**Kick-off: analog micro servo for model aircraft**

Builders of small model aircraft and light mechanisms need a low-priced position servo to move control surfaces through a pushrod. It turns an output shaft to the angle that a receiver commands and holds it there. We plan 300,000 a year. This is a cheap product, and cost decides wherever the targets below leave a choice.

**Performance at 6.0 V**
- Stall torque 0.177 N m.
- Working torque 0.06 N m, which is 0.6 kg on a 10 mm horn.
- Unloaded speed 600 degrees per second.
- Travel 90 degrees either side of centre.
- Play at the horn no more than 2.5 degrees.

**Size and mass**
- No more than 9.5 g with its lead.
- No more than 35 mm long and 30 mm high without the lead, with at most 16 mm below the mounting panel.

**What it must fit**
- Panel opening 23.4 x 11.9 mm, with two 2.0 mm fixing holes 27.5 mm apart.
- Horns for a 3.9 mm, 20-tooth spline, held by a 2 mm screw.
- Receiver supply of 4.8 to 6.0 V. Command pulses come at 50 Hz: 1.5 ms is centre, and each millisecond is worth 90 degrees.
- A JR-pattern three-way plug for 0.64 mm pins at 2.54 mm pitch. The receiver may sit 200 mm away, and the lead must stand a 20 N pull.

**Environment**
It lives in a model's fuselage, in room air or damp outdoor air. It needn't survive water.

**Our shop**
We mould plastics and assemble small geared drives. Our finest gear hob cuts module 0.3, and the closest we hold a moulded bore is 0.03 mm either way. Assembly is by hand, so keep loose wires and fiddly adjustments out of it.

## Design

Axes: x runs along the case from its middle, with the lead at the -x end; z runs up from the underside. Sizes are in mm.

## What the horn asks of the motor

**1. Load cases.** Stall is 0.177 N m, or 17.7 N on a 10 mm horn. Work is 0.6 kg x 9.81 x 10 mm = 0.059 N m, a third of stall.

**2. Motor and ratio.** A brushed M10 motor, 10 across and 8 over its flats, turns at 18,000 rpm unloaded. Through the bridge it stalls at 0.64 A and 1.73 mN m. At 156:1 it gives 18,000 / 156 = 115 rpm, or 690 degrees per second. If greased gears pass 70%, stall is 1.73 x 156 x 0.7 = 0.19 N m.

## Fitting a motor, a sensor and 156:1 into 23 x 11.5

**3. Motor upright.** The panel opening sets the 23.0 x 11.5 body, with 0.2 clear all round. Lying down, the motor and shaft take 14.4 of the 21.2 inside. That leaves 6.8 for an 8.4 wide potentiometer, and needs a right-angle mesh. Upright, motor and potentiometer stand side by side under a deck, with the gears above it. Below the panel the stack is floor 0.7, gap 0.6, board 0.8, motor 11.5 and deck 0.9: 14.5 in all.

**4. Four stages on two lines.** Three stages would need 5.4:1 each. At 6.0 centres that puts a wheel's pitch circle at radius 5.06, only 0.69 from the outside of the case before tooth tips, clearance and wall. Four stages on separate shafts, 6 apart in a row, would span 24. So the gears share two lines: a fixed pin at x = 0, and the output line at x = -6. The motor stands at x = 5.85. Ratios are 32:7, 42:12, 35:10 and 25:9.

**5. Sensor on the output line.** A potentiometer geared off to one side would add backlash to its reading. Here its shaft keys straight into the output gear, and the second gear spins free on the same shaft.

**6. Three case pieces.** The deck belongs to the middle case, so gears drop in from above and the electrics from below. The top case holds the output collar, the pin's tip and the panel tabs in one piece.

## Teeth that survive stall, in a case that keeps its size

**7. Gear material.** All four moulded gears are PBT-GF30, which damp doesn't weaken. Brass would add about π x 4.4² x 8.1 mm³ x 7 mg = 3.4 g in the wheels, less a little for bores and pockets, and break the mass limit.

**8. Faces follow force.** At stall the last mesh carries 0.177 / 0.00441 = 40 N. Allowing for losses, the earlier ones carry about 15, 4.7 and 1.4 N. Wheel faces are 4.3, 2.2, 0.8 and 0.8. If the gears pass 77%, stall reaches 0.21 N m. Output roots on a 3.3 face would then see about 149 MPa, over the tensile strength of about 135, though under the roughly 200 the grade bears in bending. On 4.3 they see 149 x 3.3 / 4.3 = 114 MPa. The mesh before it would be loaded 0.91 as hard for its face and module at 1.8, and at 2.2 sees 0.91 x 149 x 1.8 / 2.2 = 111 MPa.

**9. Modules.** The first is 0.3, because the motor pinion is hobbed. The others follow from 6.0 centres (0.222, 0.267 and 0.353), since their mould cavities are wire-cut.

**10. PBT case, deep teeth.** A nylon case would swell about 0.7% in room air, part the shafts by 0.04 and take the play at the horn further past its limit. PBT hardly swells. The teeth overlap by 0.44 to 0.69, so they stay in mesh with bores and seats at their limits.

**11. Gear pin.** The last mesh pushes with 40 / cos 22.5° = 43 N at mid-face. Between deck and top case that bends the pin by up to 43 x 6.8 x 3.25 / 10.1 = 94 N mm, or about 960 MPa in a 1.0 pin. Hence a hardened dowel.

## Holding and reading the output

**12. Plain collar.** The 3.9 journal runs in the top case with 0.08 of play. A ball bearing would add cost, but the play at the horn is over its limit, so a bearing or a closer collar has to be weighed again.

**13. No play at the sensor.** The keyed bore is 1.05 across its flats on a 1.0 shaft, which alone would allow about 3.6 degrees each way. Four crush ribs, 0.08 tight, remove it.

**14. Stops.** A lug on the output gear meets ribs in the top case at 96 degrees. That is 6 beyond the commanded travel and 14 short of the ends of the 220-degree track.

## Electrics without loose wires

**15. Board.** It solders straight to two motor lugs and three potentiometer legs, so only the lead has wires. It carries a stock microcontroller, a 1.8 A H-bridge and a 3.3 V regulator.

**16. Lead grip.** Three 1.0 wires turn under a tongue of the middle case and climb a 0.8 gap beside a dam in the bottom case. The squeeze and the loop over the dam should hold about 25 N, without a clamp or grommet.

## Making

- **Three case pieces:** PBT in an easy-flow grade, injection moulded. Walls thin to about 0.6 beside wheels and motor. Our moulding fills that in nylon; in PBT it is to be tested. Draft is half a degree.
- **Four gears:** PBT-GF30, injection moulded in cavities held to 0.01. Three gates near the axis let the melt join before it reaches the wheels' teeth. Only the second gear is drilled and reamed, because its pinion's rim is too thin to fill round a full-size core.
- **Motor pinion:** brass C360, turned, reamed and hobbed.
- **Board:** two-layer FR4, made in a panel because it is too small for a conveyor.
- **Label:** PET film, die cut.
- **Bought:** motor, 5 kilohm potentiometer set to mid-track, 1 x 14 dowel, four 1 x 16 thread-forming screws, and a 230 lead with JR plug.

## Assembly and service

1. Press the pin into the deck, and the pinion onto the motor.
2. Jig lead, motor and potentiometer in the board at the seats' centres, with the potentiometer's flats held facing along the case; solder from below. The tester stores the potentiometer's reading as centre before the jig lets go.
3. Push this unit up into the middle case.
4. Lay in the lead and fit the bottom case, whose posts back the potentiometer.
5. Drop on the greased first, second and third gears, then the output gear with its lug toward the lead.
6. Fit the top case, drive four screws from below, test, gauge the play at the horn and label.

For service, the same four screws free the top case and expose the gears.

## Check against the brief

- **Stall torque 0.177 N m:** to be tested. The motor gives 0.19 at 70% efficiency. Output tooth roots are estimated at 97 MPa, against about 135 tensile strength.
- **Working torque 0.06 N m:** the motor works at a third of stall, about 0.2 A. Its temperature is to be tested.
- **600 degrees per second:** 690 calculated without friction; to be tested.
- **Travel 90 degrees each way:** the gears allow it, with stops at 96; the commanded travel is to be tested with the firmware.
- **Play under 2.5 degrees:** missed by calculation, even at mid-size bores. Bearing play lets the shafts shift 0.043 each way along the teeth's push, so the last stage gives (0.052 + 2 x 0.043) / 4.08 = 1.9 degrees and the others about 0.6, so 2.5 in all. Seats 0.047 out of place add 2 x 0.047 x tan 22.5° / 4.41 = 0.5 degrees, which makes 3.0. A nylon case would swell and add 2 x 0.042 x tan 22.5° / 4.41 = 0.45 degrees, hence the PBT. Bores at their loose limits can add another 2 x 0.05 / 4.08 = 1.4, which takes the worst servos to 4.4. So the third gear's bore and the collar must fit closer, by reaming or a ball bearing, and the sum be done again before release. Each servo's play is gauged at test, and any over 2.5 is rejected. How many that costs is to be found in the PBT trial.
- **Mass 9.5 g:** met by calculation, 9.1 g; to be weighed. A nylon case and narrower gears would give 8.5. PBT, about 16% denser, adds 0.35, and the wider gears with their taller case add 0.2.
- **Length 35, height 30, depth 16:** met, at 31.5, 28.4 and 14.5.
- **Opening and fixing holes:** met, 23.0 x 11.5 body and 2.0 holes at 27.5.
- **Horn:** met, a 3.9 spline of 20 teeth, with a 1.6 pilot for the 2 mm screw.
- **Supply and pulses:** the parts suit them; the firmware is still to be run on the chip.
- **Plug and 200 reach:** met. About 16 of the 230 lead lies inside the case, which leaves 214.
- **20 N lead pull:** to be tested; estimated at 25 N.
- **Damp air:** to be tested. Gears and case are PBT, which takes up little water, so damp hardly parts the shafts. There are no seals.
- **300,000 a year:** not shown. Moulding suits it, but mould cavities and the hours of hobbing and hand assembly are still to be worked out.
- **Hob and bores:** met. The pinion is module 0.3, and moulded fits are held to 0.03 or 0.035 either way. At the loose limit the gear pin and the potentiometer's bush lose their press, but the case still shuts them in.
- **Hand assembly:** met. Only the lead has wires. The potentiometer comes set to mid-track, and the solder jig holds its flats there until the tester has stored centre, so nobody has to turn it with a key.
- **Low cost:** not costed; parts, moulds and labour have to be priced.

Risks that stay open:
- There is no clutch, so a crash or repeated stalls can strip teeth. In flight that could drop the model on someone. The buyer must be asked whether it may fly so, or needs a clutch or a horn that gives way first. The wide faces keep the roots under the tensile figure at the strongest stall, but not in a crash. They cost a taller case, a longer pin and a longer potentiometer shaft.
- With bores and seats at their loose limits, only about one pair of teeth stays in contact. The closer fits that the play calls for must raise that.
- Stall draws 3.8 W, which the motor bears for seconds only, and there is no fuse. Lest it burn, the controller cuts the drive to a third when any stronger drive hasn't moved the output for a second. That leaves 1.3 W, which still gives 0.06 N m, but a heavier load can then push the output back. Whether a control surface may yield like that, and whether the supply needs a fuse, are also questions for the buyer.
- The bottom case's mould shuts off at half a degree in the lead notch, which wears the tool.

Still to be tested before release are the stall cut on a hot motor, all the gears with stalls and knocks, and the PBT case for filling, presses, mass and play.

design.py (build123d, millimetres) builds the pieces and their assembly, and ends with product, the parts list, where each made piece names the folder of its shop programs. Its other words: bodies: what moves as one, the first standing still; joins: how the copies of a body hold; joints: a tree, each at 0 in the pose drawn; stops: copies that meet at the end of a range; couples: gears, screws, belts and cables; cables: drawn only; order: each copy with the way it comes from, and how far; show: about six seconds of the product at work; yearly: how many are made in a year; spec: the ratings, loads, sizes and flows of such a product; drives: what moves each axis; tools: tool points with their payload; tolerances: datums, sizes and fits that matter, by piece.

FILE: design.py
"""Analog micro servo, 9.1 g: a three-piece case, four spur stages, a potentiometer and one board."""

import math
from collections import namedtuple

from build123d import *


# Case
LENGTH, WIDTH, CORNER_R = 23.0, 11.5, 0.7
LOWER_SEAM, UPPER_SEAM, ROOF, TOWER_TOP = 6.8, 14.5, 20.0, 24.8
EDGE_R, SEAM_BREAK, DRAFT = 0.35, 0.08, 0.5
WALL, ROOF_THICK, TOWER_ROOF, FLOOR, FIT, LEAD_IN, INSIDE_R = 0.9, 0.8, 0.7, 0.7, 0.05, 0.2, 0.25
DECK_UNDERSIDE, CEILING, TOWER_CEILING = UPPER_SEAM - WALL, ROOF - ROOF_THICK, TOWER_TOP - TOWER_ROOF

# Shaft lines
OUTPUT_X, PIN_X = -6.0, 0.0
MOTOR_X = 5.85

# Top case
TAB_SPAN, TAB_THICK, TAB_CORNER_R, TAB_EDGE_R = 31.5, 1.55, 1.3, 0.25
TAB_HOLE_D, TAB_HOLE_PITCH = 2.0, 27.5
LARGE_LOBE_R, SMALL_LOBE_R, LOBE_BLEND_R, TOWER_FOOT_R = 5.45, 3.05, 2.0, 0.15
COLLAR_D, COLLAR_TOP_D, COLLAR_HIGH = 5.7, 4.6, 0.4
BOSS_D, BOSS_TOP, BOSS_EDGE_R = 1.9, 26.0, 0.25
RECESS_X, RECESS_LONG, RECESS_WIDE, RECESS_DEEP = 7.15, 6.1, 10.6, 0.1
LABEL_X, LABEL_LONG, LABEL_WIDE, LABEL_THICK, LABEL_CORNER_R = 7.6, 5.0, 10.4, 0.15, 0.5
TIP_ROOM = 0.12  # between tooth tips and walls
STOP_RIB_ANGLE, STOP_RIB_HIGH = 20, 0.75

# Middle case
LIP_HIGH, LIP_THICK, LIP_LONG, LIP_X, LIP_DRAFT = 0.8, 0.8, 5.0, 6.2, 3
RIB_THICK, SPIGOT_LONG, CROSS_WALL_HIGH, SOCKET_D = 0.9, 1.0, 5.0, 2.8
SIDE_RIB_XS, END_RIB_Y = (-6.0, -3.0), 2.0
RIB_PLAY, RIB_LEAD_IN = 0.08, 0.15  # the ribs stand clear, so that only the seats centre motor and potentiometer
WELL_D, WELL_DEEP = 10.4, 0.2  # the first wheel lies in a well of the deck

# Bottom case
SLOPE_X, SLOPE_ANGLE, FOOT_EDGE_R = -6.6, 27, 0.2
LEAD_END_SEAT, MOTOR_END_SEAT, SEAT_R = 2.95, 0.65, 1.0
NOTCH_WIDE, NOTCH_LAND_X, NOTCH_BED, NOTCH_GAP, TONGUE_EDGE_R = 3.3, -10.8, 2.45, 0.9, 0.4
GRIP_GAP, DAM_TOP = 0.8, 6.5  # the gap between tongue and dam squeezes the lead by a fifth
LEDGE_XS, LEDGE_GAP = (-4.0, 2.2, 9.3), 0.15
POST_X, POST_PITCH, POST_D = -8.0, 5.2, 1.5

# Case screws
SCREW_X, SCREW_Y = 10.45, 4.7
SCREW_HEAD_D, SCREW_HEAD_HIGH = 1.7, 0.55
CROSS_WIDE, CROSS_DEEP = 0.25, 0.4
SCREW_D, SCREW_PITCH, SCREW_THREAD_LONG, SCREW_LONG = 1.0, 0.3, 5, 16  # four alike, +0/-0.2 long
SCREW_HOLE_D, PILOT_D, PILOT_DEEP, SCREW_BOSS_R = 1.1, 0.8, 4.7, 1.2

# Gears, 156:1 in all, from wire-cut cavities that hold 0.01. A flank runs from foot_r to tip_r; below it the root is one round.
# The teeth are coarse and reach deep, so that they stay in mesh when bores and seats at their limits part the shafts.
Gear = namedtuple("Gear", "module teeth pressure_angle shift root_r foot_r tip_r")


def stage(centres, counts, pressure_angle, shift, pinion_radii, wheel_radii):
    """A pinion and its wheel, shifted by the same amount outward and inward."""
    module = 2 * centres / sum(counts)
    return Gear(module, counts[0], pressure_angle, shift, *pinion_radii), Gear(module, counts[1], pressure_angle, -shift, *wheel_radii)


MOTOR_PINION, FIRST_WHEEL = stage(MOTOR_X - PIN_X, (7, 32), 20, 0.5, (0.825, 0.9, 1.45), (4.28, 4.36, 4.96))  # module 0.3 is the finest hob
FIRST_PINION, SECOND_WHEEL = stage(PIN_X - OUTPUT_X, (12, 42), 17.5, 0.45, (1.15, 1.26, 1.66), (4.28, 4.44, 4.78))
SECOND_PINION, THIRD_WHEEL = stage(PIN_X - OUTPUT_X, (10, 35), 20, 0.35, (1.115, 1.21, 1.69), (4.25, 4.4, 4.83))
THIRD_PINION, OUTPUT_WHEEL = stage(PIN_X - OUTPUT_X, (9, 25), 22.5, 0.3, (1.26, 1.43, 2.02), (3.93, 4.11, 4.67))
THINNING = 0.08  # each tooth is thinned by this share of the module for backlash
FIRST_FACE, SECOND_FACE, THIRD_FACE, OUTPUT_FACE = 0.8, 0.8, 2.2, 4.3
WHEEL_GAP, END_FLOAT, BORE_PLAY, BORE_CHAMFER = 0.2, 0.08, 0.02, 0.1
NOSE_LONG = 0.7  # above the output wheel the third gear goes on without teeth, to its thrust face
GATES, WHEEL_GATE_R, HUB_GATE_R, DIMPLE_D, DIMPLE_DEEP = 3, 2.0, 1.35, 1.0, 0.3  # the gates' scars lie in dimples
FIRST_Z = UPPER_SEAM - WELL_DEEP + WHEEL_GAP
SECOND_Z = FIRST_Z + FIRST_FACE + WHEEL_GAP
THIRD_Z = SECOND_Z + SECOND_FACE + WHEEL_GAP
OUTPUT_Z = THIRD_Z + THIRD_FACE + WHEEL_GAP
PINION_Z, PINION_LONG, PINION_BORE = 14.4, 1.4, 0.985  # it stays under the third wheel over the motor's end play
PIN_D, PIN_LONG, PIN_Z, PRESS = 1.0, 14, 11.4, 0.03
PIN_END_ROOM = 0.15  # over the tip of the longest pin, so that the seam shuts first
PIN_PLAY = 0.05  # of the moulded bores that run on the pin

# Output gear; the spline takes a 3.9 mm micro servo horn and its 2 mm screw
SPLINE_D, SPLINE_TOP, SPLINE_CHAMFER = 3.9, 28.4, 0.3
SPLINE_TEETH, SPLINE_ROOT_D, HORN_PILOT_D, HORN_PILOT_DEEP = 20, 3.6, 1.6, 4.5
JOURNAL_PLAY, SHOULDER_D = 0.08, 4.8
TRAVEL, OVERTRAVEL = 90, 6  # the controller's limit each way, and how far beyond it the hard stops lie
LUG_ANGLE = 3 * 360 / OUTPUT_WHEEL.teeth
CRUSH_RIB_R, CRUSH_RIB_PITCH, CRUSH_RIB_LONG, CRUSH = 0.15, 0.4, 1.0, 0.08  # tight on every shaft; the gear goes on and off with about 20 N
CORING_R, CORING_WIDE, CORING_DEEP, THRUST_D = 2.2, 1.0, 3.1, 2.0

# Moulded fits are held this close, each way, and the seats lie within this zone about the gear pin
SMALL_BAND, LARGE_BAND, SEAT_POSITION = 0.03, 0.035, 0.095

# Motor, M10 size
MOTOR_D, MOTOR_FLATS, MOTOR_LONG, END_CAP_LONG, MOTOR_SHAFT_D = 10.0, 8.0, 11.5, 1.5, 1.0
MOTOR_BOSS_D, MOTOR_BOSS_HIGH, REAR_BOSS_D, MOTOR_SHAFT_OUT = 4.0, 0.7, 3.6, 2.9
MOTOR_PRESS = 0.06  # the seat still grips the boss at its loose limit
LUG_Y, LUG_WIDE, TERMINAL_THICK, TERMINAL_OUT = 3.3, 1.0, 0.2, 1.2

# Potentiometer; at the middle of its track the shaft's flats face along its legs
POT_WIDE, POT_THICK, POT_BUSH_D, POT_SHAFT_D, POT_FLATS = 8.4, 3.6, 1.9, 1.3, 1.0
POT_SHAFT_TOP, POT_LEG_X, POT_LEG_PITCH, POT_LEG_WIDE = 22.9, 0.1, 1.5, 0.5
POT_TRACK, POT_EDGE = 220, 0.4

# Board
BOARD_THICK, BOARD_WIDE, BOARD_X0, BOARD_X1, BOARD_CORNER_R = 0.8, 9.2, -7.0, 10.2, 0.5
BOARD_HOLE_D, BOARD_NOTCH_R, LEG_HOLE_D, LUG_HOLE = 3.7, 2.1, 0.9, (1.4, 0.6)
LEAD_PAD_X, LEAD_PAD_PITCH, LEAD_HOLE_D = -5.85, 1.5, 0.7
BOARD_TOP = DECK_UNDERSIDE - MOTOR_LONG
BOARD_Z = BOARD_TOP - BOARD_THICK

# Lead, and its JR plug for 0.64 square pins at 2.54 pitch
WIRE_D, LEAD_Z = 1.0, 2.7
TONGUE_X = OUTPUT_X - POT_WIDE / 2 - RIB_PLAY - 2 * FIT  # the tongue's inner face
LEAD_RISE = [(-11.8, LEAD_Z, 0, 0), (-14.0, 3.4, 39, 0), (-15.4, 4.5, 36, -5), (-18.6, 5.6, 7, -11), (-23.6, 6.05, 4, 0), (-29.3, 6.5, 3, 17)]  # x, z, climb, twist
COIL_X, COIL_R, COIL_PITCH, COIL_TURNS = -51.0, 9.0, 1.2, 2.5  # the rest of the 230 mm lead
PLUG_LONG, PLUG_WIDE, PLUG_THICK, PLUG_PITCH, PLUG_CELL, PLUG_KEY = 14.0, 7.9, 2.6, 2.54, 1.7, 0.6
PLUG_X, PLUG_Y = -35.0, PLUG_LONG / 2

OVERRUN = 2.0  # how far a rib or block is drawn on into the wall
UP = (Align.CENTER, Align.CENTER, Align.MIN)
DOWN = (Align.CENTER, Align.CENTER, Align.MAX)
CORNERS = [(sx * SCREW_X, sy * SCREW_Y) for sx in (-1, 1) for sy in (-1, 1)]


def polar(radius, degrees):
    return radius * math.cos(math.radians(degrees)), radius * math.sin(math.radians(degrees))


def level(z):
    return Plane.XY.offset(z)


def drafted(outline, start, end, angle=DRAFT, end_r=0):
    """A prism of the outline from height start to height end, which narrows on its way by the draft angle; end_r rounds its end."""
    way = math.copysign(1, end - start)
    with BuildPart() as prisms:
        for face in outline.faces():
            prism = extrude(Pos(Z=start - face.center().Z) * face, amount=abs(end - start), dir=(0, 0, way), mode=Mode.PRIVATE).solid()
            sides = [side for side in prism.faces() if abs(side.normal_at().Z) < 0.5]
            add(prism.draft(sides, Plane((0, 0, start), z_dir=(0, 0, way)), angle))
        if end_r:
            fillet(prisms.edges().group_by(Axis((0, 0, 0), (0, 0, way)))[-1], end_r)
    return prisms.part


def corner_blocks(radius, corners):
    """A block in each corner of the case, rounded about its screw."""
    with BuildSketch() as blocks:
        with Locations([(x + math.copysign(OVERRUN, x), y + math.copysign(OVERRUN, y)) for x, y in corners]):
            RectangleRounded(2 * (OVERRUN + radius), 2 * (OVERRUN + radius), radius)
    return blocks.sketch


def room_outline(*reliefs, lead_end=0):
    """The inside of the case at a seam. Circles (x, radius) relieve the side walls beside wheels and motor, and one of radius lead_end the end wall."""
    with BuildSketch() as room:
        Rectangle(LENGTH - 2 * WALL, WIDTH - 2 * WALL)
        for x, radius in reliefs:
            with Locations((x, 0)):
                add(flatted(2 * radius, MOTOR_FLATS))
        if lead_end:
            with Locations(Location((OUTPUT_X, 0), 90)):
                add(flatted(2 * lead_end, WIDTH / 2))
        with Locations(CORNERS):
            Circle(SCREW_BOSS_R, mode=Mode.SUBTRACT)
        fillet(room.vertices(), INSIDE_R + FIT)
    return room.sketch


def lobes(large_r, small_r, blend_r):
    """The outline of the gear tower."""
    with BuildSketch() as outline:
        with Locations((OUTPUT_X, 0)):
            Circle(large_r)
        with Locations((PIN_X, 0)):
            Circle(small_r)
        fillet([v for v in outline.vertices() if abs(v.Y) > 1], blend_r)
    return outline.sketch


def sector(inner_r, outer_r, start, end):
    with BuildSketch() as ring:
        with BuildLine():
            inner = CenterArc((0, 0), inner_r, start, end - start)
            outer = CenterArc((0, 0), outer_r, start, end - start)
            Line(inner @ 0, outer @ 0)
            Line(inner @ 1, outer @ 1)
        make_face()
    return ring.sketch


def terminal(wide, long):
    """A strip that hangs from z = 0 and ends in a point, which leads it into its hole."""
    with BuildPart() as strip:
        Box(wide, TERMINAL_THICK, long, align=DOWN)
        chamfer(strip.edges().filter_by(Axis.Y).group_by(Axis.Z)[0], LEAD_IN)
    return strip.part


def flatted(diameter, across):
    """A circle with two flats that face along x."""
    with BuildSketch() as section:
        Circle(diameter / 2)
        Rectangle(across, 2 * diameter, mode=Mode.INTERSECT)
    return section.sketch


def teeth(gear):
    """An involute gear with rounded roots and a tooth on +x."""
    pressure = math.radians(gear.pressure_angle)
    base_r = gear.module * gear.teeth / 2 * math.cos(pressure)
    foot_r, step = gear.foot_r, 360 / gear.teeth

    def half_angle(radius):
        roll = math.acos(min(base_r / radius, 1))
        at_pitch = (math.pi / 2 + 2 * gear.shift * math.tan(pressure) - THINNING) / gear.teeth
        return math.degrees(at_pitch + math.tan(pressure) - pressure - math.tan(roll) + roll)

    start_r = max(base_r, foot_r)
    radii = [start_r + (gear.tip_r - start_r) * share for share in (0, 0.15, 0.4, 0.7, 1)]
    edges = []
    for middle in (k * step for k in range(gear.teeth)):
        flanks = [[Vector(polar(r, middle + side * half_angle(r))) for r in radii] for side in (-1, 1)]
        feet = [polar(foot_r, middle + side * half_angle(foot_r)) for side in (-1, 1)]
        edges += [Edge.make_spline(flank) for flank in flanks]
        edges.append(Edge.make_three_point_arc(flanks[0][-1], polar(gear.tip_r, middle), flanks[1][-1]))
        edges.append(Edge.make_three_point_arc(feet[1], polar(gear.root_r, middle + step / 2), polar(foot_r, middle + step - half_angle(foot_r))))
        if foot_r < start_r:
            edges += [Edge.make_line(foot, flank[0]) for foot, flank in zip(feet, flanks)]
    return Face(Wire(edges))


def meshed(turn, gear, mate, toward):
    """How far the mate is turned to mesh with a gear that is turned by turn; the mate lies at the angle toward."""
    return (toward + 180 + 180 / mate.teeth - (turn - toward) * gear.teeth / mate.teeth) % (360 / mate.teeth)


def top_skin():
    """The outside of the top case: box, tabs, tower, collar and pin boss."""
    with BuildPart() as tabs:
        with BuildSketch(level(UPPER_SEAM)):
            RectangleRounded(TAB_SPAN, WIDTH, TAB_CORNER_R)
        extrude(amount=TAB_THICK, taper=DRAFT)
        fillet(tabs.edges().group_by(Axis.Z)[-1], TAB_EDGE_R)
        with Locations(level(UPPER_SEAM)), GridLocations(TAB_HOLE_PITCH, 0, 2, 1):
            Cylinder(TAB_HOLE_D / 2, TAB_THICK, align=UP, mode=Mode.SUBTRACT)
    with BuildPart() as tower:
        with BuildSketch(level(CEILING)):
            add(lobes(LARGE_LOBE_R, SMALL_LOBE_R, LOBE_BLEND_R))
        extrude(amount=TOWER_TOP - CEILING, taper=DRAFT)
        fillet(tower.edges().group_by(Axis.Z)[-1], EDGE_R)
        with Locations((PIN_X, 0, TOWER_TOP)):
            Cylinder(BOSS_D / 2, BOSS_TOP - TOWER_TOP, align=UP)
        fillet(tower.edges().group_by(Axis.Z)[-1], BOSS_EDGE_R)
        with Locations((OUTPUT_X, 0, TOWER_TOP)):
            Cone(COLLAR_D / 2, COLLAR_TOP_D / 2, COLLAR_HIGH, align=UP)
    with BuildPart() as foot:  # the blend at the tower's foot runs out where the roof's edge meets the large lobe
        with Locations((0, 0, ROOF)):
            Box(2 * LENGTH, 2 * WIDTH, ROOF_THICK / 2, align=DOWN)
        add(tower.part)
        fillet([edge for edge in foot.edges().filter_by_position(Axis.Z, ROOF - FIT, ROOF + FIT) if edge.geom_type != GeomType.LINE], TOWER_FOOT_R)
        with Locations((0, 0, ROOF)):
            Box(LENGTH - 2 * WALL, WIDTH - 2 * (EDGE_R + 2 * FIT), ROOF_THICK / 2, mode=Mode.INTERSECT)
    with BuildPart() as skin:
        with BuildSketch(level(UPPER_SEAM)):
            RectangleRounded(LENGTH, WIDTH, CORNER_R)
        extrude(amount=ROOF - UPPER_SEAM, taper=DRAFT)
        fillet(skin.edges().group_by(Axis.Z)[-1], EDGE_R)
        add(tabs.part)
        add(tower.part)
        add(foot.part)
        with BuildSketch(level(ROOF)), Locations((RECESS_X, 0)):
            RectangleRounded(RECESS_LONG, RECESS_WIDE, LABEL_CORNER_R)
        extrude(amount=-RECESS_DEEP, mode=Mode.SUBTRACT)
    return skin.part


def make_top_case():
    lean = math.tan(math.radians(DRAFT)) * (CEILING - UPPER_SEAM)
    tower_r, second_r = OUTPUT_WHEEL.tip_r + TIP_ROOM + lean, SECOND_WHEEL.tip_r + TIP_ROOM
    bearing_r, socket_r = (SPLINE_D + JOURNAL_PLAY) / 2, (PIN_D + BORE_PLAY) / 2
    with BuildPart() as case:
        add(top_skin())
        # Gear room, relieved beside the wheels
        room = room_outline((PIN_X, FIRST_WHEEL.tip_r + TIP_ROOM), (OUTPUT_X, second_r), lead_end=second_r)
        add(drafted(room, UPPER_SEAM, CEILING, end_r=INSIDE_R), mode=Mode.SUBTRACT)
        tower_room = lobes(tower_r, THIRD_PINION.tip_r + TIP_ROOM + lean, LOBE_BLEND_R + WALL)
        add(drafted(tower_room, CEILING - INSIDE_R, TOWER_CEILING, end_r=INSIDE_R), mode=Mode.SUBTRACT)
        # Two stop ribs for the output gear's lug
        stop = 180 - TRAVEL - OVERTRAVEL - LUG_ANGLE / 2
        with BuildSketch(level(TOWER_CEILING)), Locations((OUTPUT_X, 0)):
            add(sector(SHOULDER_D / 2 + TIP_ROOM, tower_r + TIP_ROOM, stop - STOP_RIB_ANGLE, stop))
            add(sector(SHOULDER_D / 2 + TIP_ROOM, tower_r + TIP_ROOM, -stop, STOP_RIB_ANGLE - stop))
        extrude(amount=-STOP_RIB_HIGH)
        # Output bearing and pin socket
        with Locations((OUTPUT_X, 0, TOWER_CEILING)):
            Cylinder(bearing_r, TOWER_ROOF + COLLAR_HIGH, align=UP, mode=Mode.SUBTRACT)
            Cone(bearing_r + BORE_CHAMFER, bearing_r, BORE_CHAMFER, align=UP, mode=Mode.SUBTRACT)
        with Locations(Location((PIN_X, 0, TOWER_CEILING), (180, 0, 0))):
            CounterSinkHole(socket_r, socket_r + LEAD_IN, PIN_Z + PIN_LONG + PIN_END_ROOM - TOWER_CEILING, 90)
        # Pilot holes for the case screws
        with Locations(level(UPPER_SEAM)), Locations(CORNERS):
            Cylinder(PILOT_D / 2, PILOT_DEEP, align=UP, mode=Mode.SUBTRACT)
            Cone(SCREW_HOLE_D / 2, PILOT_D / 2, SCREW_PITCH, align=UP, mode=Mode.SUBTRACT)
    return case.part


def middle_skin():
    """The outside of the middle case, with the lips that locate the top case, and the gear pin's hole."""
    with BuildPart() as skin:
        with BuildSketch(level(LOWER_SEAM)):
            RectangleRounded(LENGTH, WIDTH, CORNER_R)
        extrude(amount=UPPER_SEAM - LOWER_SEAM, taper=DRAFT)
        chamfer(skin.edges().group_by(Axis.Z)[-1], SEAM_BREAK)
        inset = 2 * (WALL + FIT) + LIP_THICK
        with BuildSketch(level(UPPER_SEAM)):
            with GridLocations(2 * LIP_X, WIDTH - inset, 2, 2):
                RectangleRounded(LIP_LONG, LIP_THICK, LEAD_IN)
            with GridLocations(LENGTH - inset, 0, 2, 1):
                RectangleRounded(LIP_THICK, LIP_LONG, LEAD_IN)
        extrude(amount=LIP_HIGH, taper=LIP_DRAFT)
        with Locations((PIN_X, 0, UPPER_SEAM - WELL_DEEP)):  # well and thrust pad under the first gear
            Cylinder(WELL_D / 2, WELL_DEEP, align=UP, mode=Mode.SUBTRACT)
            Cylinder(SOCKET_D / 2, WHEEL_GAP - END_FLOAT, align=UP)
        with Locations((PIN_X, 0, FIRST_Z - END_FLOAT)):
            CounterSinkHole((PIN_D - PRESS) / 2, (PIN_D - PRESS) / 2 + LEAD_IN, FIRST_Z - END_FLOAT - PIN_Z, 90)
    return skin.part


def make_middle_case():
    deep = DECK_UNDERSIDE - LOWER_SEAM
    lean = math.tan(math.radians(DRAFT)) * deep
    pot_room, motor_room = POT_WIDE + 2 * RIB_PLAY, MOTOR_FLATS + 2 * RIB_PLAY
    end_rib_xs = OUTPUT_X - math.sqrt((pot_room / 2) ** 2 - (END_RIB_Y - RIB_THICK / 2) ** 2) - OVERRUN / 2, MOTOR_X + (motor_room + OVERRUN) / 2
    with BuildPart() as ribs:  # they key potentiometer and motor, and end in spigots for the bottom case
        with BuildSketch(mode=Mode.PRIVATE) as roots:
            with Locations([(x, side * (pot_room + OVERRUN) / 2) for x in SIDE_RIB_XS for side in (-1, 1)]):
                Rectangle(RIB_THICK, OVERRUN)
            with Locations([(x, side * END_RIB_Y) for x in end_rib_xs for side in (-1, 1)]):
                Rectangle(OVERRUN, RIB_THICK)
        add(drafted(roots.sketch, DECK_UNDERSIDE, LOWER_SEAM - SPIGOT_LONG))
        with BuildSketch(mode=Mode.PRIVATE) as cross_wall, Locations((MOTOR_X - (motor_room + RIB_THICK) / 2, 0)):
            Rectangle(RIB_THICK, WIDTH)
        add(drafted(cross_wall.sketch, DECK_UNDERSIDE, DECK_UNDERSIDE - CROSS_WALL_HIGH))
        chamfer([edge for rib in ribs.solids() for edge in rib.edges().group_by(Axis.Z)[0]], RIB_LEAD_IN)
        with BuildSketch(mode=Mode.PRIVATE) as pad, Locations((OUTPUT_X - (pot_room + OVERRUN) / 2, 0)):
            Rectangle(OVERRUN, 2 * END_RIB_Y)
        add(drafted(pad.sketch, DECK_UNDERSIDE, LOWER_SEAM - SPIGOT_LONG / 2))
        with BuildSketch(mode=Mode.PRIVATE) as mouth:
            Rectangle(LENGTH - 2 * (WALL + FIT), WIDTH - 2 * (WALL + FIT))
        spigots = drafted(mouth.sketch, LOWER_SEAM, LOWER_SEAM - SPIGOT_LONG, LIP_DRAFT)
        with Locations(level(LOWER_SEAM)):
            inside = Box(LENGTH - WALL, WIDTH - WALL, deep, align=UP, mode=Mode.PRIVATE)
        add(inside + spigots, mode=Mode.INTERSECT)
    with BuildPart() as case:
        add(middle_skin())
        add(drafted(room_outline((MOTOR_X, MOTOR_D / 2 + RIB_PLAY + lean)), LOWER_SEAM, DECK_UNDERSIDE, end_r=INSIDE_R), mode=Mode.SUBTRACT)
        add(ribs.part)
        # Socket of the gear pin
        with BuildSketch(mode=Mode.PRIVATE) as socket, Locations((PIN_X, 0)):
            Circle(SOCKET_D / 2)
        add(drafted(socket.sketch, DECK_UNDERSIDE, PIN_Z - FLOOR))
        with Locations((PIN_X, 0, PIN_Z)):
            Cylinder((PIN_D - PRESS) / 2, DECK_UNDERSIDE - PIN_Z, align=UP, mode=Mode.SUBTRACT)
        # Tongue, under whose rounded end the lead turns
        with BuildSketch(mode=Mode.PRIVATE) as tongue, Locations((-LENGTH / 2, 0)):
            Rectangle(LENGTH / 2 + TONGUE_X, NOTCH_WIDE - 2 * FIT, align=(Align.MIN, Align.CENTER))
        blade = drafted(tongue.sketch, LOWER_SEAM, NOTCH_BED + NOTCH_GAP)
        add(blade.fillet(TONGUE_EDGE_R, blade.edges().group_by(Axis.Z)[0].filter_by(Axis.Y)))
        # Seats for the motor's boss and the potentiometer's bush
        for x, seat_d in ((MOTOR_X, MOTOR_BOSS_D - MOTOR_PRESS), (OUTPUT_X, POT_BUSH_D - PRESS)):
            with Locations((x, 0, DECK_UNDERSIDE)):
                Cylinder(seat_d / 2, WALL, align=UP, mode=Mode.SUBTRACT)
                Cone(seat_d / 2 + LEAD_IN, seat_d / 2, LEAD_IN, align=UP, mode=Mode.SUBTRACT)
        with Locations(level(LOWER_SEAM)), Locations(CORNERS):
            Cylinder(SCREW_HOLE_D / 2, UPPER_SEAM - LOWER_SEAM, align=UP, mode=Mode.SUBTRACT)
    return case.part


def below_slope(lift):
    """All that lies under the sloping underside, raised by lift."""
    with BuildPart() as wedge:
        with BuildSketch(Plane.XZ), Locations(Location((SLOPE_X, 0), -SLOPE_ANGLE)), Locations((0, lift)):
            Rectangle(LENGTH, LOWER_SEAM, align=(Align.CENTER, Align.MAX))
        extrude(amount=WIDTH, both=True)
    return wedge.part


def bottom_skin():
    """The outside of the bottom case: slope, screw seats, and the mouth of the lead's notch."""
    with BuildPart() as skin:
        with BuildSketch(mode=Mode.PRIVATE) as rim:
            RectangleRounded(LENGTH, WIDTH, CORNER_R)
        add(drafted(rim.sketch, LOWER_SEAM, 0))
        chamfer(skin.edges().group_by(Axis.Z)[-1], SEAM_BREAK)
        add(below_slope(0), mode=Mode.SUBTRACT)
        underside = skin.faces().filter_by(lambda face: face.normal_at().Z < -0.5)
        fillet([edge for edge in underside.edges() if abs(edge.center().X - SLOPE_X) > 0.1], FOOT_EDGE_R)
        for corners, seat in ((CORNERS[:2], LEAD_END_SEAT), (CORNERS[2:], MOTOR_END_SEAT)):
            add(drafted(corner_blocks(SEAT_R, corners), 0, seat), mode=Mode.SUBTRACT)
        with Locations((NOTCH_LAND_X, 0, NOTCH_BED)):
            Box(LENGTH, NOTCH_WIDE - 4 * FIT, NOTCH_BED, align=(Align.MAX, Align.CENTER, Align.MAX), mode=Mode.SUBTRACT)
    return skin.part


def make_bottom_case():
    lean = math.tan(math.radians(DRAFT)) * (LOWER_SEAM - FLOOR)
    with BuildPart() as room:
        add(drafted(room_outline((MOTOR_X, MOTOR_D / 2 + RIB_PLAY + lean)), LOWER_SEAM, FLOOR, end_r=INSIDE_R))
        add(below_slope(FLOOR), mode=Mode.SUBTRACT)
        # Walls round the screw seats
        for corners, seat in ((CORNERS[:2], LEAD_END_SEAT), (CORNERS[2:], MOTOR_END_SEAT)):
            add(drafted(corner_blocks(SEAT_R + WALL, corners), 0, seat + WALL), mode=Mode.SUBTRACT)
        # Ledges under the board, which keep the motor in its seat
        with Locations([(x, 0, 0) for x in LEDGE_XS]):
            Box(RIB_THICK, WIDTH, BOARD_Z - LEDGE_GAP, align=UP, mode=Mode.SUBTRACT)
    with BuildPart() as posts:  # they stand under the potentiometer, and take the thrust on the spline
        with BuildSketch(mode=Mode.PRIVATE) as feet, Locations((POST_X, 0)), GridLocations(0, POST_PITCH, 1, 2):
            Circle(POST_D / 2)
        add(drafted(feet.sketch, 0, DECK_UNDERSIDE - POT_THICK - FIT))
        # Dam between them: the lead climbs between it and the tongue, and loops over it, which holds about 25 N
        with BuildSketch(mode=Mode.PRIVATE) as dam, Locations((TONGUE_X + GRIP_GAP - FIT, 0)):
            Rectangle(WALL + 2 * FIT, POST_PITCH, align=(Align.MIN, Align.CENTER))
        wall = drafted(dam.sketch, 0, DAM_TOP)
        add(wall.fillet(TONGUE_EDGE_R, wall.edges().group_by(Axis.Z)[-1].filter_by(Axis.Y)))
        add(below_slope(FLOOR / 2), mode=Mode.SUBTRACT)
    with BuildPart() as case:
        add(bottom_skin())
        add(room.part, mode=Mode.SUBTRACT)
        # Notch for the lead
        with BuildSketch(mode=Mode.PRIVATE) as notch, Locations((-LENGTH / 2, 0)):
            Rectangle(LENGTH + 2 * SLOPE_X, NOTCH_WIDE)
        add(drafted(notch.sketch, LOWER_SEAM, NOTCH_BED), mode=Mode.SUBTRACT)
        add(posts.part)
        with Locations(CORNERS):
            Cylinder(SCREW_HOLE_D / 2, LOWER_SEAM, align=UP, mode=Mode.SUBTRACT)
    return case.part


def compound_gear(wheel, face, pinion, high, bore_d, nose=0):
    """A wheel with a pinion on top, which may end in a plain nose; it runs free on a steel shaft"""
    bore_r = bore_d / 2
    with BuildPart() as gear:
        extrude(teeth(wheel), amount=face, dir=(0, 0, 1))
        extrude(teeth(pinion), amount=high - nose, dir=(0, 0, 1))
        if nose:
            Cylinder(pinion.root_r - FIT, high, align=UP)
        Cylinder(bore_r, high, align=UP, mode=Mode.SUBTRACT)
        Cone(bore_r + BORE_CHAMFER, bore_r, BORE_CHAMFER, align=UP, mode=Mode.SUBTRACT)
        with PolarLocations(WHEEL_GATE_R, GATES):
            Cylinder(DIMPLE_D / 2, DIMPLE_DEEP, align=UP, mode=Mode.SUBTRACT)
    return gear.part


def make_first_gear():
    return compound_gear(FIRST_WHEEL, FIRST_FACE, FIRST_PINION, THIRD_Z - END_FLOAT - FIRST_Z, PIN_D + PIN_PLAY)


def make_second_gear():
    # Its pinion's rim is too thin to fill, so this bore alone is cored small and reamed
    return compound_gear(SECOND_WHEEL, SECOND_FACE, SECOND_PINION, OUTPUT_Z - END_FLOAT - SECOND_Z, POT_SHAFT_D + BORE_PLAY)


def make_third_gear():
    return compound_gear(THIRD_WHEEL, THIRD_FACE, THIRD_PINION, TOWER_CEILING - END_FLOAT - THIRD_Z, PIN_D + PIN_PLAY, NOSE_LONG)


def make_output_gear():
    shoulder, journal, top = TOWER_CEILING - END_FLOAT - OUTPUT_Z, TOWER_TOP + COLLAR_HIGH - OUTPUT_Z, SPLINE_TOP - OUTPUT_Z
    seat = POT_SHAFT_TOP - OUTPUT_Z
    step, crest_r, mean_r = 180 / SPLINE_TEETH, (SPLINE_D - PRESS / 2) / 2, (SPLINE_D + SPLINE_ROOT_D) / 4
    with BuildPart() as spline:
        with BuildSketch(level(journal)):
            with BuildLine():
                for k in range(2 * SPLINE_TEETH):  # crests and grooves in turn
                    ThreePointArc(polar(mean_r, (k - 0.5) * step), polar(SPLINE_ROOT_D / 2 if k % 2 else crest_r, k * step), polar(mean_r, (k + 0.5) * step))
            make_face()
        extrude(amount=top - journal)
        with Locations((0, 0, top)):
            Cone(SPLINE_D / 2 - SPLINE_CHAMFER + top, SPLINE_D / 2 - SPLINE_CHAMFER, top, align=DOWN, mode=Mode.INTERSECT)
    with BuildPart() as gear:
        extrude(teeth(OUTPUT_WHEEL), amount=OUTPUT_FACE, dir=(0, 0, 1))
        Cylinder(SHOULDER_D / 2, shoulder, align=UP)
        Cylinder(SPLINE_D / 2, journal, align=UP)
        add(spline.part)
        # Stop lug, which fills three tooth gaps that never come into mesh
        with BuildSketch():
            add(sector(SPLINE_D / 2, OUTPUT_WHEEL.tip_r, 180 - LUG_ANGLE / 2, 180 + LUG_ANGLE / 2))
        extrude(amount=shoulder - END_FLOAT / 2)
        # Coring for even walls
        with BuildSketch(Plane.XZ) as coring, Locations((CORING_R, 0)):
            Trapezoid(CORING_WIDE, CORING_DEEP, 90 - LIP_DRAFT, align=(Align.CENTER, Align.MIN))
            fillet(coring.vertices().group_by(Axis.Y)[-1], INSIDE_R)
        revolve(axis=Axis.Z, mode=Mode.SUBTRACT)
        # The gates' scars lie in a recess round the thrust face, clear of the second pinion's teeth
        with BuildSketch():
            Circle(CORING_R)
            Circle(THRUST_D / 2, mode=Mode.SUBTRACT)
        extrude(amount=DIMPLE_DEEP, mode=Mode.SUBTRACT)
        # Keyed bore, whose floor seats on the end of the potentiometer's shaft; four short crush ribs take the play off its flats
        extrude(flatted(POT_SHAFT_D + BORE_PLAY, POT_FLATS + FIT), amount=seat, dir=(0, 0, 1), mode=Mode.SUBTRACT)
        with Locations((0, 0, seat)), GridLocations(POT_FLATS - CRUSH + 2 * CRUSH_RIB_R, CRUSH_RIB_PITCH, 2, 2):
            Cylinder(CRUSH_RIB_R, CRUSH_RIB_LONG, align=DOWN)
        Cone(POT_SHAFT_D / 2 + BORE_CHAMFER, POT_FLATS / 2 - BORE_CHAMFER, 2 * LEAD_IN, align=UP, mode=Mode.SUBTRACT)
        # Pilot hole for the horn screw
        with Locations((0, 0, top)):
            CounterSinkHole(HORN_PILOT_D / 2, HORN_PILOT_D / 2 + LEAD_IN, HORN_PILOT_DEEP, 90)
    return gear.part


def make_motor_pinion():
    with BuildPart() as pinion:
        extrude(teeth(MOTOR_PINION), amount=PINION_LONG, dir=(0, 0, 1))
        Cylinder(PINION_BORE / 2, PINION_LONG, align=UP, mode=Mode.SUBTRACT)
        Cone(PINION_BORE / 2 + BORE_CHAMFER, PINION_BORE / 2, BORE_CHAMFER, align=UP, mode=Mode.SUBTRACT)
    return pinion.part


def make_gear_pin():
    with BuildPart() as pin:
        Cylinder(PIN_D / 2, PIN_LONG, align=UP)
        chamfer(pin.edges().filter_by(GeomType.CIRCLE), BORE_CHAMFER)
    return pin.part


def make_motor_can():
    with BuildPart() as can:
        extrude(flatted(MOTOR_D, MOTOR_FLATS), amount=MOTOR_LONG - END_CAP_LONG, dir=(0, 0, -1))
        fillet(can.edges().group_by(Axis.Z)[-1], EDGE_R)
        Cylinder(MOTOR_BOSS_D / 2, MOTOR_BOSS_HIGH, align=UP)
        Cylinder((MOTOR_SHAFT_D + BORE_PLAY) / 2, 2 * MOTOR_LONG, mode=Mode.SUBTRACT)
    return can.part


def make_motor_end_cap():
    with BuildPart() as cap:
        extrude(flatted(MOTOR_D, MOTOR_FLATS), amount=END_CAP_LONG, dir=(0, 0, 1))
        Cylinder(REAR_BOSS_D / 2, MOTOR_BOSS_HIGH, align=DOWN)
        chamfer(cap.edges().sort_by(Axis.Z)[0], LEAD_IN)
        Cylinder((MOTOR_SHAFT_D + BORE_PLAY) / 2, END_CAP_LONG, align=UP, mode=Mode.SUBTRACT)
        with GridLocations(0, 2 * LUG_Y, 1, 2):  # solder lugs
            add(terminal(LUG_WIDE, TERMINAL_OUT))
    return cap.part


def make_motor_shaft():
    with BuildPart() as shaft:
        with Locations((0, 0, -MOTOR_LONG)):
            Cylinder(MOTOR_SHAFT_D / 2, MOTOR_LONG + MOTOR_SHAFT_OUT, align=UP)
        chamfer(shaft.edges().sort_by(Axis.Z)[-1], BORE_CHAMFER)
    return shaft.part


def make_pot_body():
    x, z = POT_LEG_X - OUTPUT_X, 2 * TERMINAL_THICK - POT_THICK
    with BuildPart() as leg:
        with BuildLine(Plane.XZ) as path:
            FilletPolyline((POT_WIDE / 2, z), (x, z), (x, BOARD_TOP - DECK_UNDERSIDE), radius=POT_LEG_WIDE)
        with BuildSketch(Plane.YZ.offset(POT_WIDE / 2)), Locations((0, z)):
            Rectangle(POT_LEG_WIDE, TERMINAL_THICK)
        sweep(path=path.line)
        with Locations(Location((x, 0, BOARD_TOP - DECK_UNDERSIDE), (0, 0, 90))):
            add(terminal(POT_LEG_WIDE, TERMINAL_OUT))
    with BuildPart() as body:
        with BuildSketch():
            Circle(POT_WIDE / 2)
            Rectangle(POT_WIDE / 2, POT_WIDE, align=(Align.MIN, Align.CENTER))
        extrude(amount=-POT_THICK)
        chamfer(body.edges().group_by(Axis.Z)[-1], POT_EDGE)
        Cylinder(POT_BUSH_D / 2, SECOND_Z - END_FLOAT - DECK_UNDERSIDE, align=UP)
        Cylinder((POT_SHAFT_D + BORE_PLAY) / 2, 2 * POT_THICK, mode=Mode.SUBTRACT)
        with Locations((0, 0, -POT_THICK)):
            Cylinder(POT_BUSH_D + FIT, WALL, align=UP, mode=Mode.SUBTRACT)
        with GridLocations(0, POT_LEG_PITCH, 1, 3):
            add(leg.part)
    return body.part


def make_pot_shaft():
    with BuildPart() as shaft:
        with Locations((0, 0, -POT_THICK + FIT)):
            Cylinder(POT_BUSH_D, WALL - 2 * FIT, align=UP)
            Cylinder(POT_SHAFT_D / 2, OUTPUT_Z - DECK_UNDERSIDE + POT_THICK - FIT, align=UP)
        with BuildSketch(level(OUTPUT_Z - DECK_UNDERSIDE)):
            add(flatted(POT_SHAFT_D, POT_FLATS))
        extrude(amount=POT_SHAFT_TOP - OUTPUT_Z)
        chamfer(shaft.edges().group_by(Axis.Z)[-1], BORE_CHAMFER)
    return shaft.part


def board_outline():
    """The board's edge, with notches for the screw bosses and a hole that centres it on the motor's rear boss."""
    with BuildSketch() as outline:
        with Locations(((BOARD_X0 + BOARD_X1) / 2, 0)):
            Rectangle(BOARD_X1 - BOARD_X0, BOARD_WIDE)
        with Locations(CORNERS[2:]):
            Circle(BOARD_NOTCH_R, mode=Mode.SUBTRACT)
        fillet(outline.vertices().group_by(Axis.X)[0], BOARD_CORNER_R)
        with Locations((MOTOR_X, 0)):
            Circle(BOARD_HOLE_D / 2, mode=Mode.SUBTRACT)
    return outline.sketch


def make_board():
    with BuildPart() as board:
        with BuildSketch():
            add(board_outline())
            with Locations((MOTOR_X, LUG_Y), (MOTOR_X, -LUG_Y)):
                SlotOverall(*LUG_HOLE, mode=Mode.SUBTRACT)
            with Locations((POT_LEG_X, 0)), GridLocations(0, POT_LEG_PITCH, 1, 3):
                Circle(LEG_HOLE_D / 2, mode=Mode.SUBTRACT)
            with Locations((LEAD_PAD_X, 0)), GridLocations(0, LEAD_PAD_PITCH, 1, 3):
                Circle(LEAD_HOLE_D / 2, mode=Mode.SUBTRACT)
        extrude(amount=BOARD_THICK)
    return board.part


def make_case_screw():
    """A thread-forming pan head screw with a cross recess."""
    with BuildPart() as screw:
        Cylinder(SCREW_HEAD_D / 2, SCREW_HEAD_HIGH, align=UP)
        fillet(screw.edges().sort_by(Axis.Z)[-1], EDGE_R)
        Cylinder(SCREW_D / 2, SCREW_LONG, align=DOWN)
        chamfer(screw.edges().sort_by(Axis.Z)[0], LEAD_IN)
        with BuildSketch(level(SCREW_HEAD_HIGH)):
            Rectangle(SCREW_D, CROSS_WIDE)
            Rectangle(CROSS_WIDE, SCREW_D)
        extrude(amount=-CROSS_DEEP, taper=LIP_DRAFT, mode=Mode.SUBTRACT)
    return screw.part


def make_label():
    with BuildPart() as label:
        with BuildSketch():
            RectangleRounded(LABEL_LONG, LABEL_WIDE, LABEL_CORNER_R)
        extrude(amount=LABEL_THICK)
    return label.part


def make_plug_housing():
    """The wires enter at y = 0, the pins at the far end; two chamfers key it."""
    with BuildPart() as plug:
        Box(PLUG_WIDE, PLUG_LONG, PLUG_THICK, align=(Align.CENTER, Align.MAX, Align.CENTER))
        chamfer(plug.edges().filter_by(Axis.Y).group_by(Axis.Z)[0], PLUG_KEY)
        with GridLocations(PLUG_PITCH, 0, 3, 1):
            Box(PLUG_CELL, PLUG_LONG - WALL, PLUG_CELL, align=(Align.CENTER, Align.MAX, Align.CENTER), mode=Mode.SUBTRACT)
            Box(WIRE_D, PLUG_LONG, WIRE_D, align=(Align.CENTER, Align.MAX, Align.CENTER), mode=Mode.SUBTRACT)
            with Locations((0, -PLUG_LONG / 2, 0)):  # latch windows
                Box(WIRE_D, PLUG_PITCH, PLUG_THICK, align=UP, mode=Mode.SUBTRACT)
    return plug.part


def make_plug_contact():
    with BuildPart() as contact:
        with BuildSketch(Plane.XZ.offset(PLUG_PITCH)):
            Rectangle(PLUG_CELL, PLUG_CELL)
            Rectangle(PLUG_CELL - 2 * TERMINAL_THICK, PLUG_CELL - 2 * TERMINAL_THICK, mode=Mode.SUBTRACT)
        extrude(amount=PLUG_LONG - WALL - PLUG_PITCH)
    return contact.part


def lead_wire(side):
    """Points and directions along one wire of the flat lead (side -1, 0 or 1), from its hole in the board to its contact."""
    grip_x, bed_z, y = TONGUE_X + GRIP_GAP / 2, NOTCH_BED + NOTCH_GAP / 2, side * WIRE_D
    loop_r, turn_r = (LEAD_PAD_X - grip_x) / 2, TONGUE_EDGE_R + GRIP_GAP / 2
    # Up from the board, over the dam, down through the grip and out under the tongue
    way = [
        ((LEAD_PAD_X, side * LEAD_PAD_PITCH, BOARD_TOP), (0, 0, 1)),
        ((LEAD_PAD_X, y, DAM_TOP), (0, 0, 1)),
        ((grip_x + loop_r, y, DAM_TOP + loop_r), (-1, 0, 0)),
        ((grip_x, y, DAM_TOP), (0, 0, -1)),
        ((grip_x, y, bed_z + turn_r), (0, 0, -1)),
        ((grip_x - turn_r, y, bed_z), (-1, 0, 0)),
    ]
    for x, z, climb, twist in LEAD_RISE:
        (across, up), (ahead, rise) = polar(side * WIRE_D, twist), polar(1, climb)
        way.append(((x + up * rise, across, z + up * ahead), (-ahead, 0, rise)))
    for k in range(round(COIL_TURNS * 8) + 1):
        heading = -90 - 45 * k
        x, y = polar(COIL_R + COIL_PITCH * k / 8, heading)
        lift = 3.5 * WIRE_D * max(1 - k / 4, 0)
        way.append(((COIL_X + x, COIL_R + y, (1.5 + side) * WIRE_D + lift), (*polar(1, heading - 90), -0.13 * (lift > 0))))
    # Turned flat, and spread to the plug's pitch
    across, up = polar(side * WIRE_D, 45)
    (x, y), (ahead_x, ahead_y) = polar(PLUG_X - COIL_X - 2 * WIRE_D + across, 40), polar(1, -42)
    way.append(((COIL_X + x, COIL_R + y, 1.4 * WIRE_D + up), (ahead_x, ahead_y, 0)))
    way.append(((PLUG_X + side * PLUG_PITCH, PLUG_Y, PLUG_THICK / 2), (0, -1, 0)))
    way.append(((PLUG_X + side * PLUG_PITCH, PLUG_Y - 2 * PLUG_PITCH, PLUG_THICK / 2), (0, -1, 0)))
    return [["case", list(point), list(direction)] for point, direction in way]

THIRD_TURN = meshed(0, OUTPUT_WHEEL, THIRD_PINION, 0)
SECOND_TURN = meshed(THIRD_TURN, THIRD_WHEEL, SECOND_PINION, 180)
FIRST_TURN = meshed(SECOND_TURN, SECOND_WHEEL, FIRST_PINION, 0)
PINION_TURN = meshed(FIRST_TURN, FIRST_WHEEL, MOTOR_PINION, 0)

if __name__ == "__main__":
    case_screw, plug_contact = make_case_screw(), make_plug_contact()
    assembly = Compound(children=[
        Location((0, 0, 0)) * make_middle_case(),  # Middle case-1
        Location((0, 0, 0)) * make_top_case(),  # Top case-1
        Location((0, 0, 0)) * make_bottom_case(),  # Bottom case-1
        Location((OUTPUT_X, 0, OUTPUT_Z)) * make_output_gear(),  # Output gear-1
        Location((PIN_X, 0, THIRD_Z), (0, 0, THIRD_TURN)) * make_third_gear(),  # Third gear-1
        Location((OUTPUT_X, 0, SECOND_Z), (0, 0, SECOND_TURN)) * make_second_gear(),  # Second gear-1
        Location((PIN_X, 0, FIRST_Z), (0, 0, FIRST_TURN)) * make_first_gear(),  # First gear-1
        Location((MOTOR_X, 0, PINION_Z), (0, 0, PINION_TURN)) * make_motor_pinion(),  # Motor pinion-1
        Location((PIN_X, 0, PIN_Z)) * make_gear_pin(),  # Gear pin-1
        Location((MOTOR_X, 0, DECK_UNDERSIDE)) * make_motor_can(),  # Motor can-1
        Location((MOTOR_X, 0, BOARD_TOP)) * make_motor_end_cap(),  # Motor end cap-1
        Location((MOTOR_X, 0, DECK_UNDERSIDE)) * make_motor_shaft(),  # Motor shaft-1
        Location((OUTPUT_X, 0, DECK_UNDERSIDE)) * make_pot_body(),  # Potentiometer body-1
        Location((OUTPUT_X, 0, DECK_UNDERSIDE)) * make_pot_shaft(),  # Potentiometer shaft-1
        Location((0, 0, BOARD_Z)) * make_board(),  # Board-1
        *[Location((x, y, LEAD_END_SEAT if x < 0 else MOTOR_END_SEAT), (180, 0, 0)) * case_screw for x, y in CORNERS],  # Case screw
        Location((LABEL_X, 0, ROOF - RECESS_DEEP)) * make_label(),  # Label-1
        Location((PLUG_X, PLUG_Y, PLUG_THICK / 2)) * make_plug_housing(),  # Plug housing-1
        *[Location((PLUG_X + side * PLUG_PITCH, PLUG_Y, PLUG_THICK / 2)) * plug_contact for side in (-1, 0, 1)],  # Plug contact
    ])

MOTOR = "brushed DC motor M10, 6 V, 9 ohm, 18000 rpm, 0.67 A and 1.8 mNm at stall"
POTENTIOMETER = f"servo potentiometer 5k, {POT_TRACK} degrees, {POT_SHAFT_D} mm shaft, set to mid-track"
PLUG = "servo lead 230 mm with JR plug, 3 sockets at 2.54 mm, 6 V 2 A"
MOTOR_PARTS = ["Motor can-1", "Motor end cap-1", "Motor shaft-1"]
POT_PARTS = ["Potentiometer body-1", "Potentiometer shaft-1"]
PLUG_PARTS = ["Plug housing-1", "Plug contact-1", "Plug contact-2", "Plug contact-3"]
SCREW_THREAD = {"male": True, "d": SCREW_D, "pitch": -SCREW_PITCH, "from": [0, 0, SCREW_THREAD_LONG - SCREW_LONG], "to": [0, 0, -SCREW_LONG]}


def spindle(name, x, z):
    return {"name": name, "type": "hinge", "on": "case", "moves": name, "at": [x, 0, z], "axis": [0, 0, 1]}


def fit(x, z, diameter, band, **more):
    return {"at": [x, 0, z], "d": diameter, "size": [-band, band], **more}


product = {
    "name": "Analog micro servo, 9.1 g",
    "yearly": 300000,
    "pieces": {
        # The case is black PBT in an easy-flow grade, not nylon, which swells and parts the shafts
        "Top case": {"folder": "top_case", "material": "PBT", "finish": "#191a22 plastic"},
        "Middle case": {"folder": "middle_case", "material": "PBT", "finish": "#191a22 plastic"},
        "Bottom case": {"folder": "bottom_case", "material": "PBT", "finish": "#191a22 plastic"},
        # The gears are all of one glass-filled polyester, which damp doesn't weaken, so that no soft pinion runs on a filled wheel
        "Output gear": {"folder": "output_gear", "material": "PBT-GF30", "finish": "white plastic"},
        "Third gear": {"folder": "third_gear", "material": "PBT-GF30", "finish": "white plastic"},
        "Second gear": {"folder": "second_gear", "material": "PBT-GF30", "finish": "white plastic"},
        "First gear": {"folder": "first_gear", "material": "PBT-GF30", "finish": "white plastic"},
        "Motor pinion": {"folder": "motor_pinion", "material": "brass C360", "finish": "brass"},
        "Board": {"folder": "board", "material": "FR4", "finish": "green plastic"},
        "Label": {"folder": "label", "material": "PET", "finish": "#dcd7da plastic"},
        "Gear pin": {"bought": f"hardened and ground dowel pin {PIN_D} x {PIN_LONG}, length +0/-0.1", "material": "bearing steel 100Cr6", "finish": "steel"},
        "Motor can": {"bought": MOTOR, "material": "steel", "finish": "zinc steel", "grams": 2.6},
        "Motor end cap": {"bought": MOTOR, "finish": "black plastic", "grams": 0.18},
        "Motor shaft": {"bought": MOTOR, "material": "steel", "finish": "steel"},
        "Potentiometer body": {"bought": POTENTIOMETER, "finish": "nickel", "grams": 0.45},
        "Potentiometer shaft": {"bought": POTENTIOMETER, "material": "steel", "finish": "steel", "grams": 0.21},
        "Case screw": {"bought": f"thread-forming pan head micro screw 1 x {SCREW_LONG}", "material": "steel", "finish": "nickel", "grams": 0.1, "threads": [SCREW_THREAD]},
        "Plug housing": {"bought": PLUG, "material": "PA6", "finish": "black plastic", "grams": 0.2},
        "Plug contact": {"bought": PLUG, "material": "brass", "finish": "brass", "grams": 0.07},
    },
    "bodies": {
        "case": ["Middle case-1", "Top case-1", "Bottom case-1"],
        "output": ["Output gear-1", "Potentiometer shaft-1"],
        "third gear": ["Third gear-1"],
        "second gear": ["Second gear-1"],
        "first gear": ["First gear-1"],
        "rotor": ["Motor shaft-1", "Motor pinion-1"],
    },
    "joins": [
        # The presses in the case only centre: pin, motor and potentiometer are shut in by the case, and ribs take their torque
        ["Gear pin-1", "Middle case-1", "press"],
        ["Motor can-1", "Middle case-1", "press"],
        ["Potentiometer body-1", "Middle case-1", "press"],
        ["Motor pinion-1", "Motor shaft-1", "press"],
        ["Output gear-1", "Potentiometer shaft-1", "press"],
        ["Motor end cap-1", "Board-1", "solder"],
        ["Potentiometer body-1", "Board-1", "solder"],
        ["Label-1", "Top case-1", "glue"],
    ],
    "tolerances": {
        "Middle case": {"datums": [[0, (WIDTH - WALL) / 2, UPPER_SEAM], [PIN_X, 0, DECK_UNDERSIDE]], "features": [
            fit(PIN_X, DECK_UNDERSIDE, PIN_D - PRESS, SMALL_BAND),
            fit(MOTOR_X, UPPER_SEAM - WALL / 2, MOTOR_BOSS_D - MOTOR_PRESS, LARGE_BAND, position=SEAT_POSITION),
            fit(OUTPUT_X, UPPER_SEAM - WALL / 2, POT_BUSH_D - PRESS, LARGE_BAND, position=SEAT_POSITION),
        ]},
        "Top case": {"datums": [[0, (WIDTH - WALL / 2) / 2, UPPER_SEAM], [PIN_X, 0, TOWER_TOP]], "features": [
            fit(PIN_X, TOWER_TOP, PIN_D + BORE_PLAY, SMALL_BAND),
            fit(OUTPUT_X, TOWER_TOP, SPLINE_D + JOURNAL_PLAY, LARGE_BAND, position=SEAT_POSITION),
        ]},
        "Output gear": {"features": [fit(0, TOWER_TOP - OUTPUT_Z, SPLINE_D, LARGE_BAND)]},
        "Third gear": {"features": [fit(0, THIRD_FACE, PIN_D + PIN_PLAY, SMALL_BAND)]},
        "First gear": {"features": [fit(0, FIRST_FACE, PIN_D + PIN_PLAY, SMALL_BAND)]},
    },
    "joints": [
        {**spindle("output", OUTPUT_X, TOWER_TOP), "range": [-TRAVEL, TRAVEL]},
        spindle("third gear", PIN_X, THIRD_Z + THIRD_FACE),
        spindle("second gear", OUTPUT_X, SECOND_Z + SECOND_FACE),
        spindle("first gear", PIN_X, FIRST_Z + FIRST_FACE),
        spindle("rotor", MOTOR_X, DECK_UNDERSIDE),
    ],
    "stops": [{"joint": "output", "at": side * (TRAVEL + OVERTRAVEL), "between": ["Output gear-1", "Top case-1"]} for side in (-1, 1)],
    "couples": [
        {"follows": "third gear", "drive": "output", "ratio": -OUTPUT_WHEEL.teeth / THIRD_PINION.teeth, "between": ["Third gear-1", "Output gear-1"]},
        {"follows": "second gear", "drive": "third gear", "ratio": -THIRD_WHEEL.teeth / SECOND_PINION.teeth, "between": ["Second gear-1", "Third gear-1"]},
        {"follows": "first gear", "drive": "second gear", "ratio": -SECOND_WHEEL.teeth / FIRST_PINION.teeth, "between": ["First gear-1", "Second gear-1"]},
        {"follows": "rotor", "drive": "first gear", "ratio": -FIRST_WHEEL.teeth / MOTOR_PINION.teeth, "between": ["Motor pinion-1", "First gear-1"]},
    ],
    # Through the bridge the motor stalls at 0.64 A and 1.73 mN m; x 156 x 0.7 efficiency gives 0.19 N m, a third of that for good.
    # The efficiency counts teeth, bores and collar, all greased (friction 0.1).
    "drives": [{"joint": "output", "by": ["Motor can-1", "Motor shaft-1"], "rated": 0.06, "peak": 0.177, "speed": 600}],
    "tools": [{"on": "Output gear-1", "at": [OUTPUT_X, 0, SPLINE_TOP], "payload_kg": 0.6}],
    # Supply rail: 4.8 to 6 V from the receiver, 0.2 A running and 0.65 A at stall, by the red and brown wires to J1.
    # Logic rail: 3.3 V, 3 mA, from the regulator U3, for the controller U1, the bridge's logic and the potentiometer.
    # Command: pulses at 50 Hz, 1.5 ms for neutral and 90 degrees a millisecond, by the yellow wire and R1 to U1.
    # Motor: from the H-bridge U2 (1.8 A), which U1 switches once a frame, by its two lugs soldered in the board.
    # U1 cuts the drive to a third when any stronger drive hasn't moved the output for a second.
    # Potentiometer: read by U1, by its three legs soldered in the board.
    "cables": [{"d": WIRE_D, "finish": f"{colour} plastic", "through": lead_wire(side)} for side, colour in ((-1, "#f2ab26"), (0, "#d0282c"), (1, "#4a2824"))],
    "order": [
        {"put": ["Middle case-1"]},
        {"put": ["Gear pin-1"], "from": [0, 0, 1], "travel": 4},
        {"group": "motor", "steps": [{"put": MOTOR_PARTS}, {"put": ["Motor pinion-1"], "from": [0, 0, 1], "travel": 4}]},
        # Lead, motor and potentiometer go into the bare board one by one, held by a jig at the seats' centres, and are soldered from below
        # The jig holds the potentiometer's flats facing along the case until the tester has stored the wiper's reading there in U1 as neutral
        {"group": "works", "steps": [
            {"put": ["Board-1"]},
            {"put": PLUG_PARTS, "from": [0, 0, 1], "travel": 5},
            {"put": ["@motor"], "from": [0, 0, 1], "travel": 5},
            {"put": POT_PARTS, "from": [0, 0, 1], "travel": 5},
        ]},
        {"put": ["@works"], "from": [0, 0, -1], "travel": 20},
        # The bottom case goes on before the gears, so that its posts back the potentiometer
        {"put": ["Bottom case-1"], "from": [0, 0, -1], "travel": 35},
        # Teeth, bores, thrust faces and the output's journal are greased; the output gear goes on with its lug toward the lead
        {"put": ["First gear-1"], "from": [0, 0, 1], "travel": 14},
        {"put": ["Second gear-1"], "from": [0, 0, 1], "travel": 17},
        {"put": ["Third gear-1"], "from": [0, 0, 1], "travel": 20},
        {"put": ["Output gear-1"], "from": [0, 0, 1], "travel": 23},
        {"put": ["Top case-1"], "from": [0, 0, 1], "travel": 40},
        {"put": [f"Case screw-{n}" for n in (1, 2, 3, 4)], "from": [0, 0, -1], "travel": 50},
        {"put": ["Label-1"], "from": [0, 0, 1], "travel": 46},
    ],
    "show": [
        {"move": {"output": 45}, "seconds": 0.8},
        {"move": {"output": -45}, "seconds": 1.2},
        {"move": {"output": 75}, "seconds": 1.4},
        {"move": {"output": -75}, "seconds": 1.8},
        {"move": {"output": 0}, "seconds": 1.0},
    ],
    "spec": {
        "grams": 9.1, "volts": 6, "watts": 1.2,  # running; 3.8 W at stall, which it bears for seconds only
        "loads": [  # stall torque, and the pushrod's pull on a 10 mm horn
            {"joint": "output", "newton_metres": 0.177},
            {"on": "Output gear-1", "newtons": 17.7, "way": [0, 1, 0], "at": [OUTPUT_X, 0, SPLINE_TOP]},
        ],
    },
}
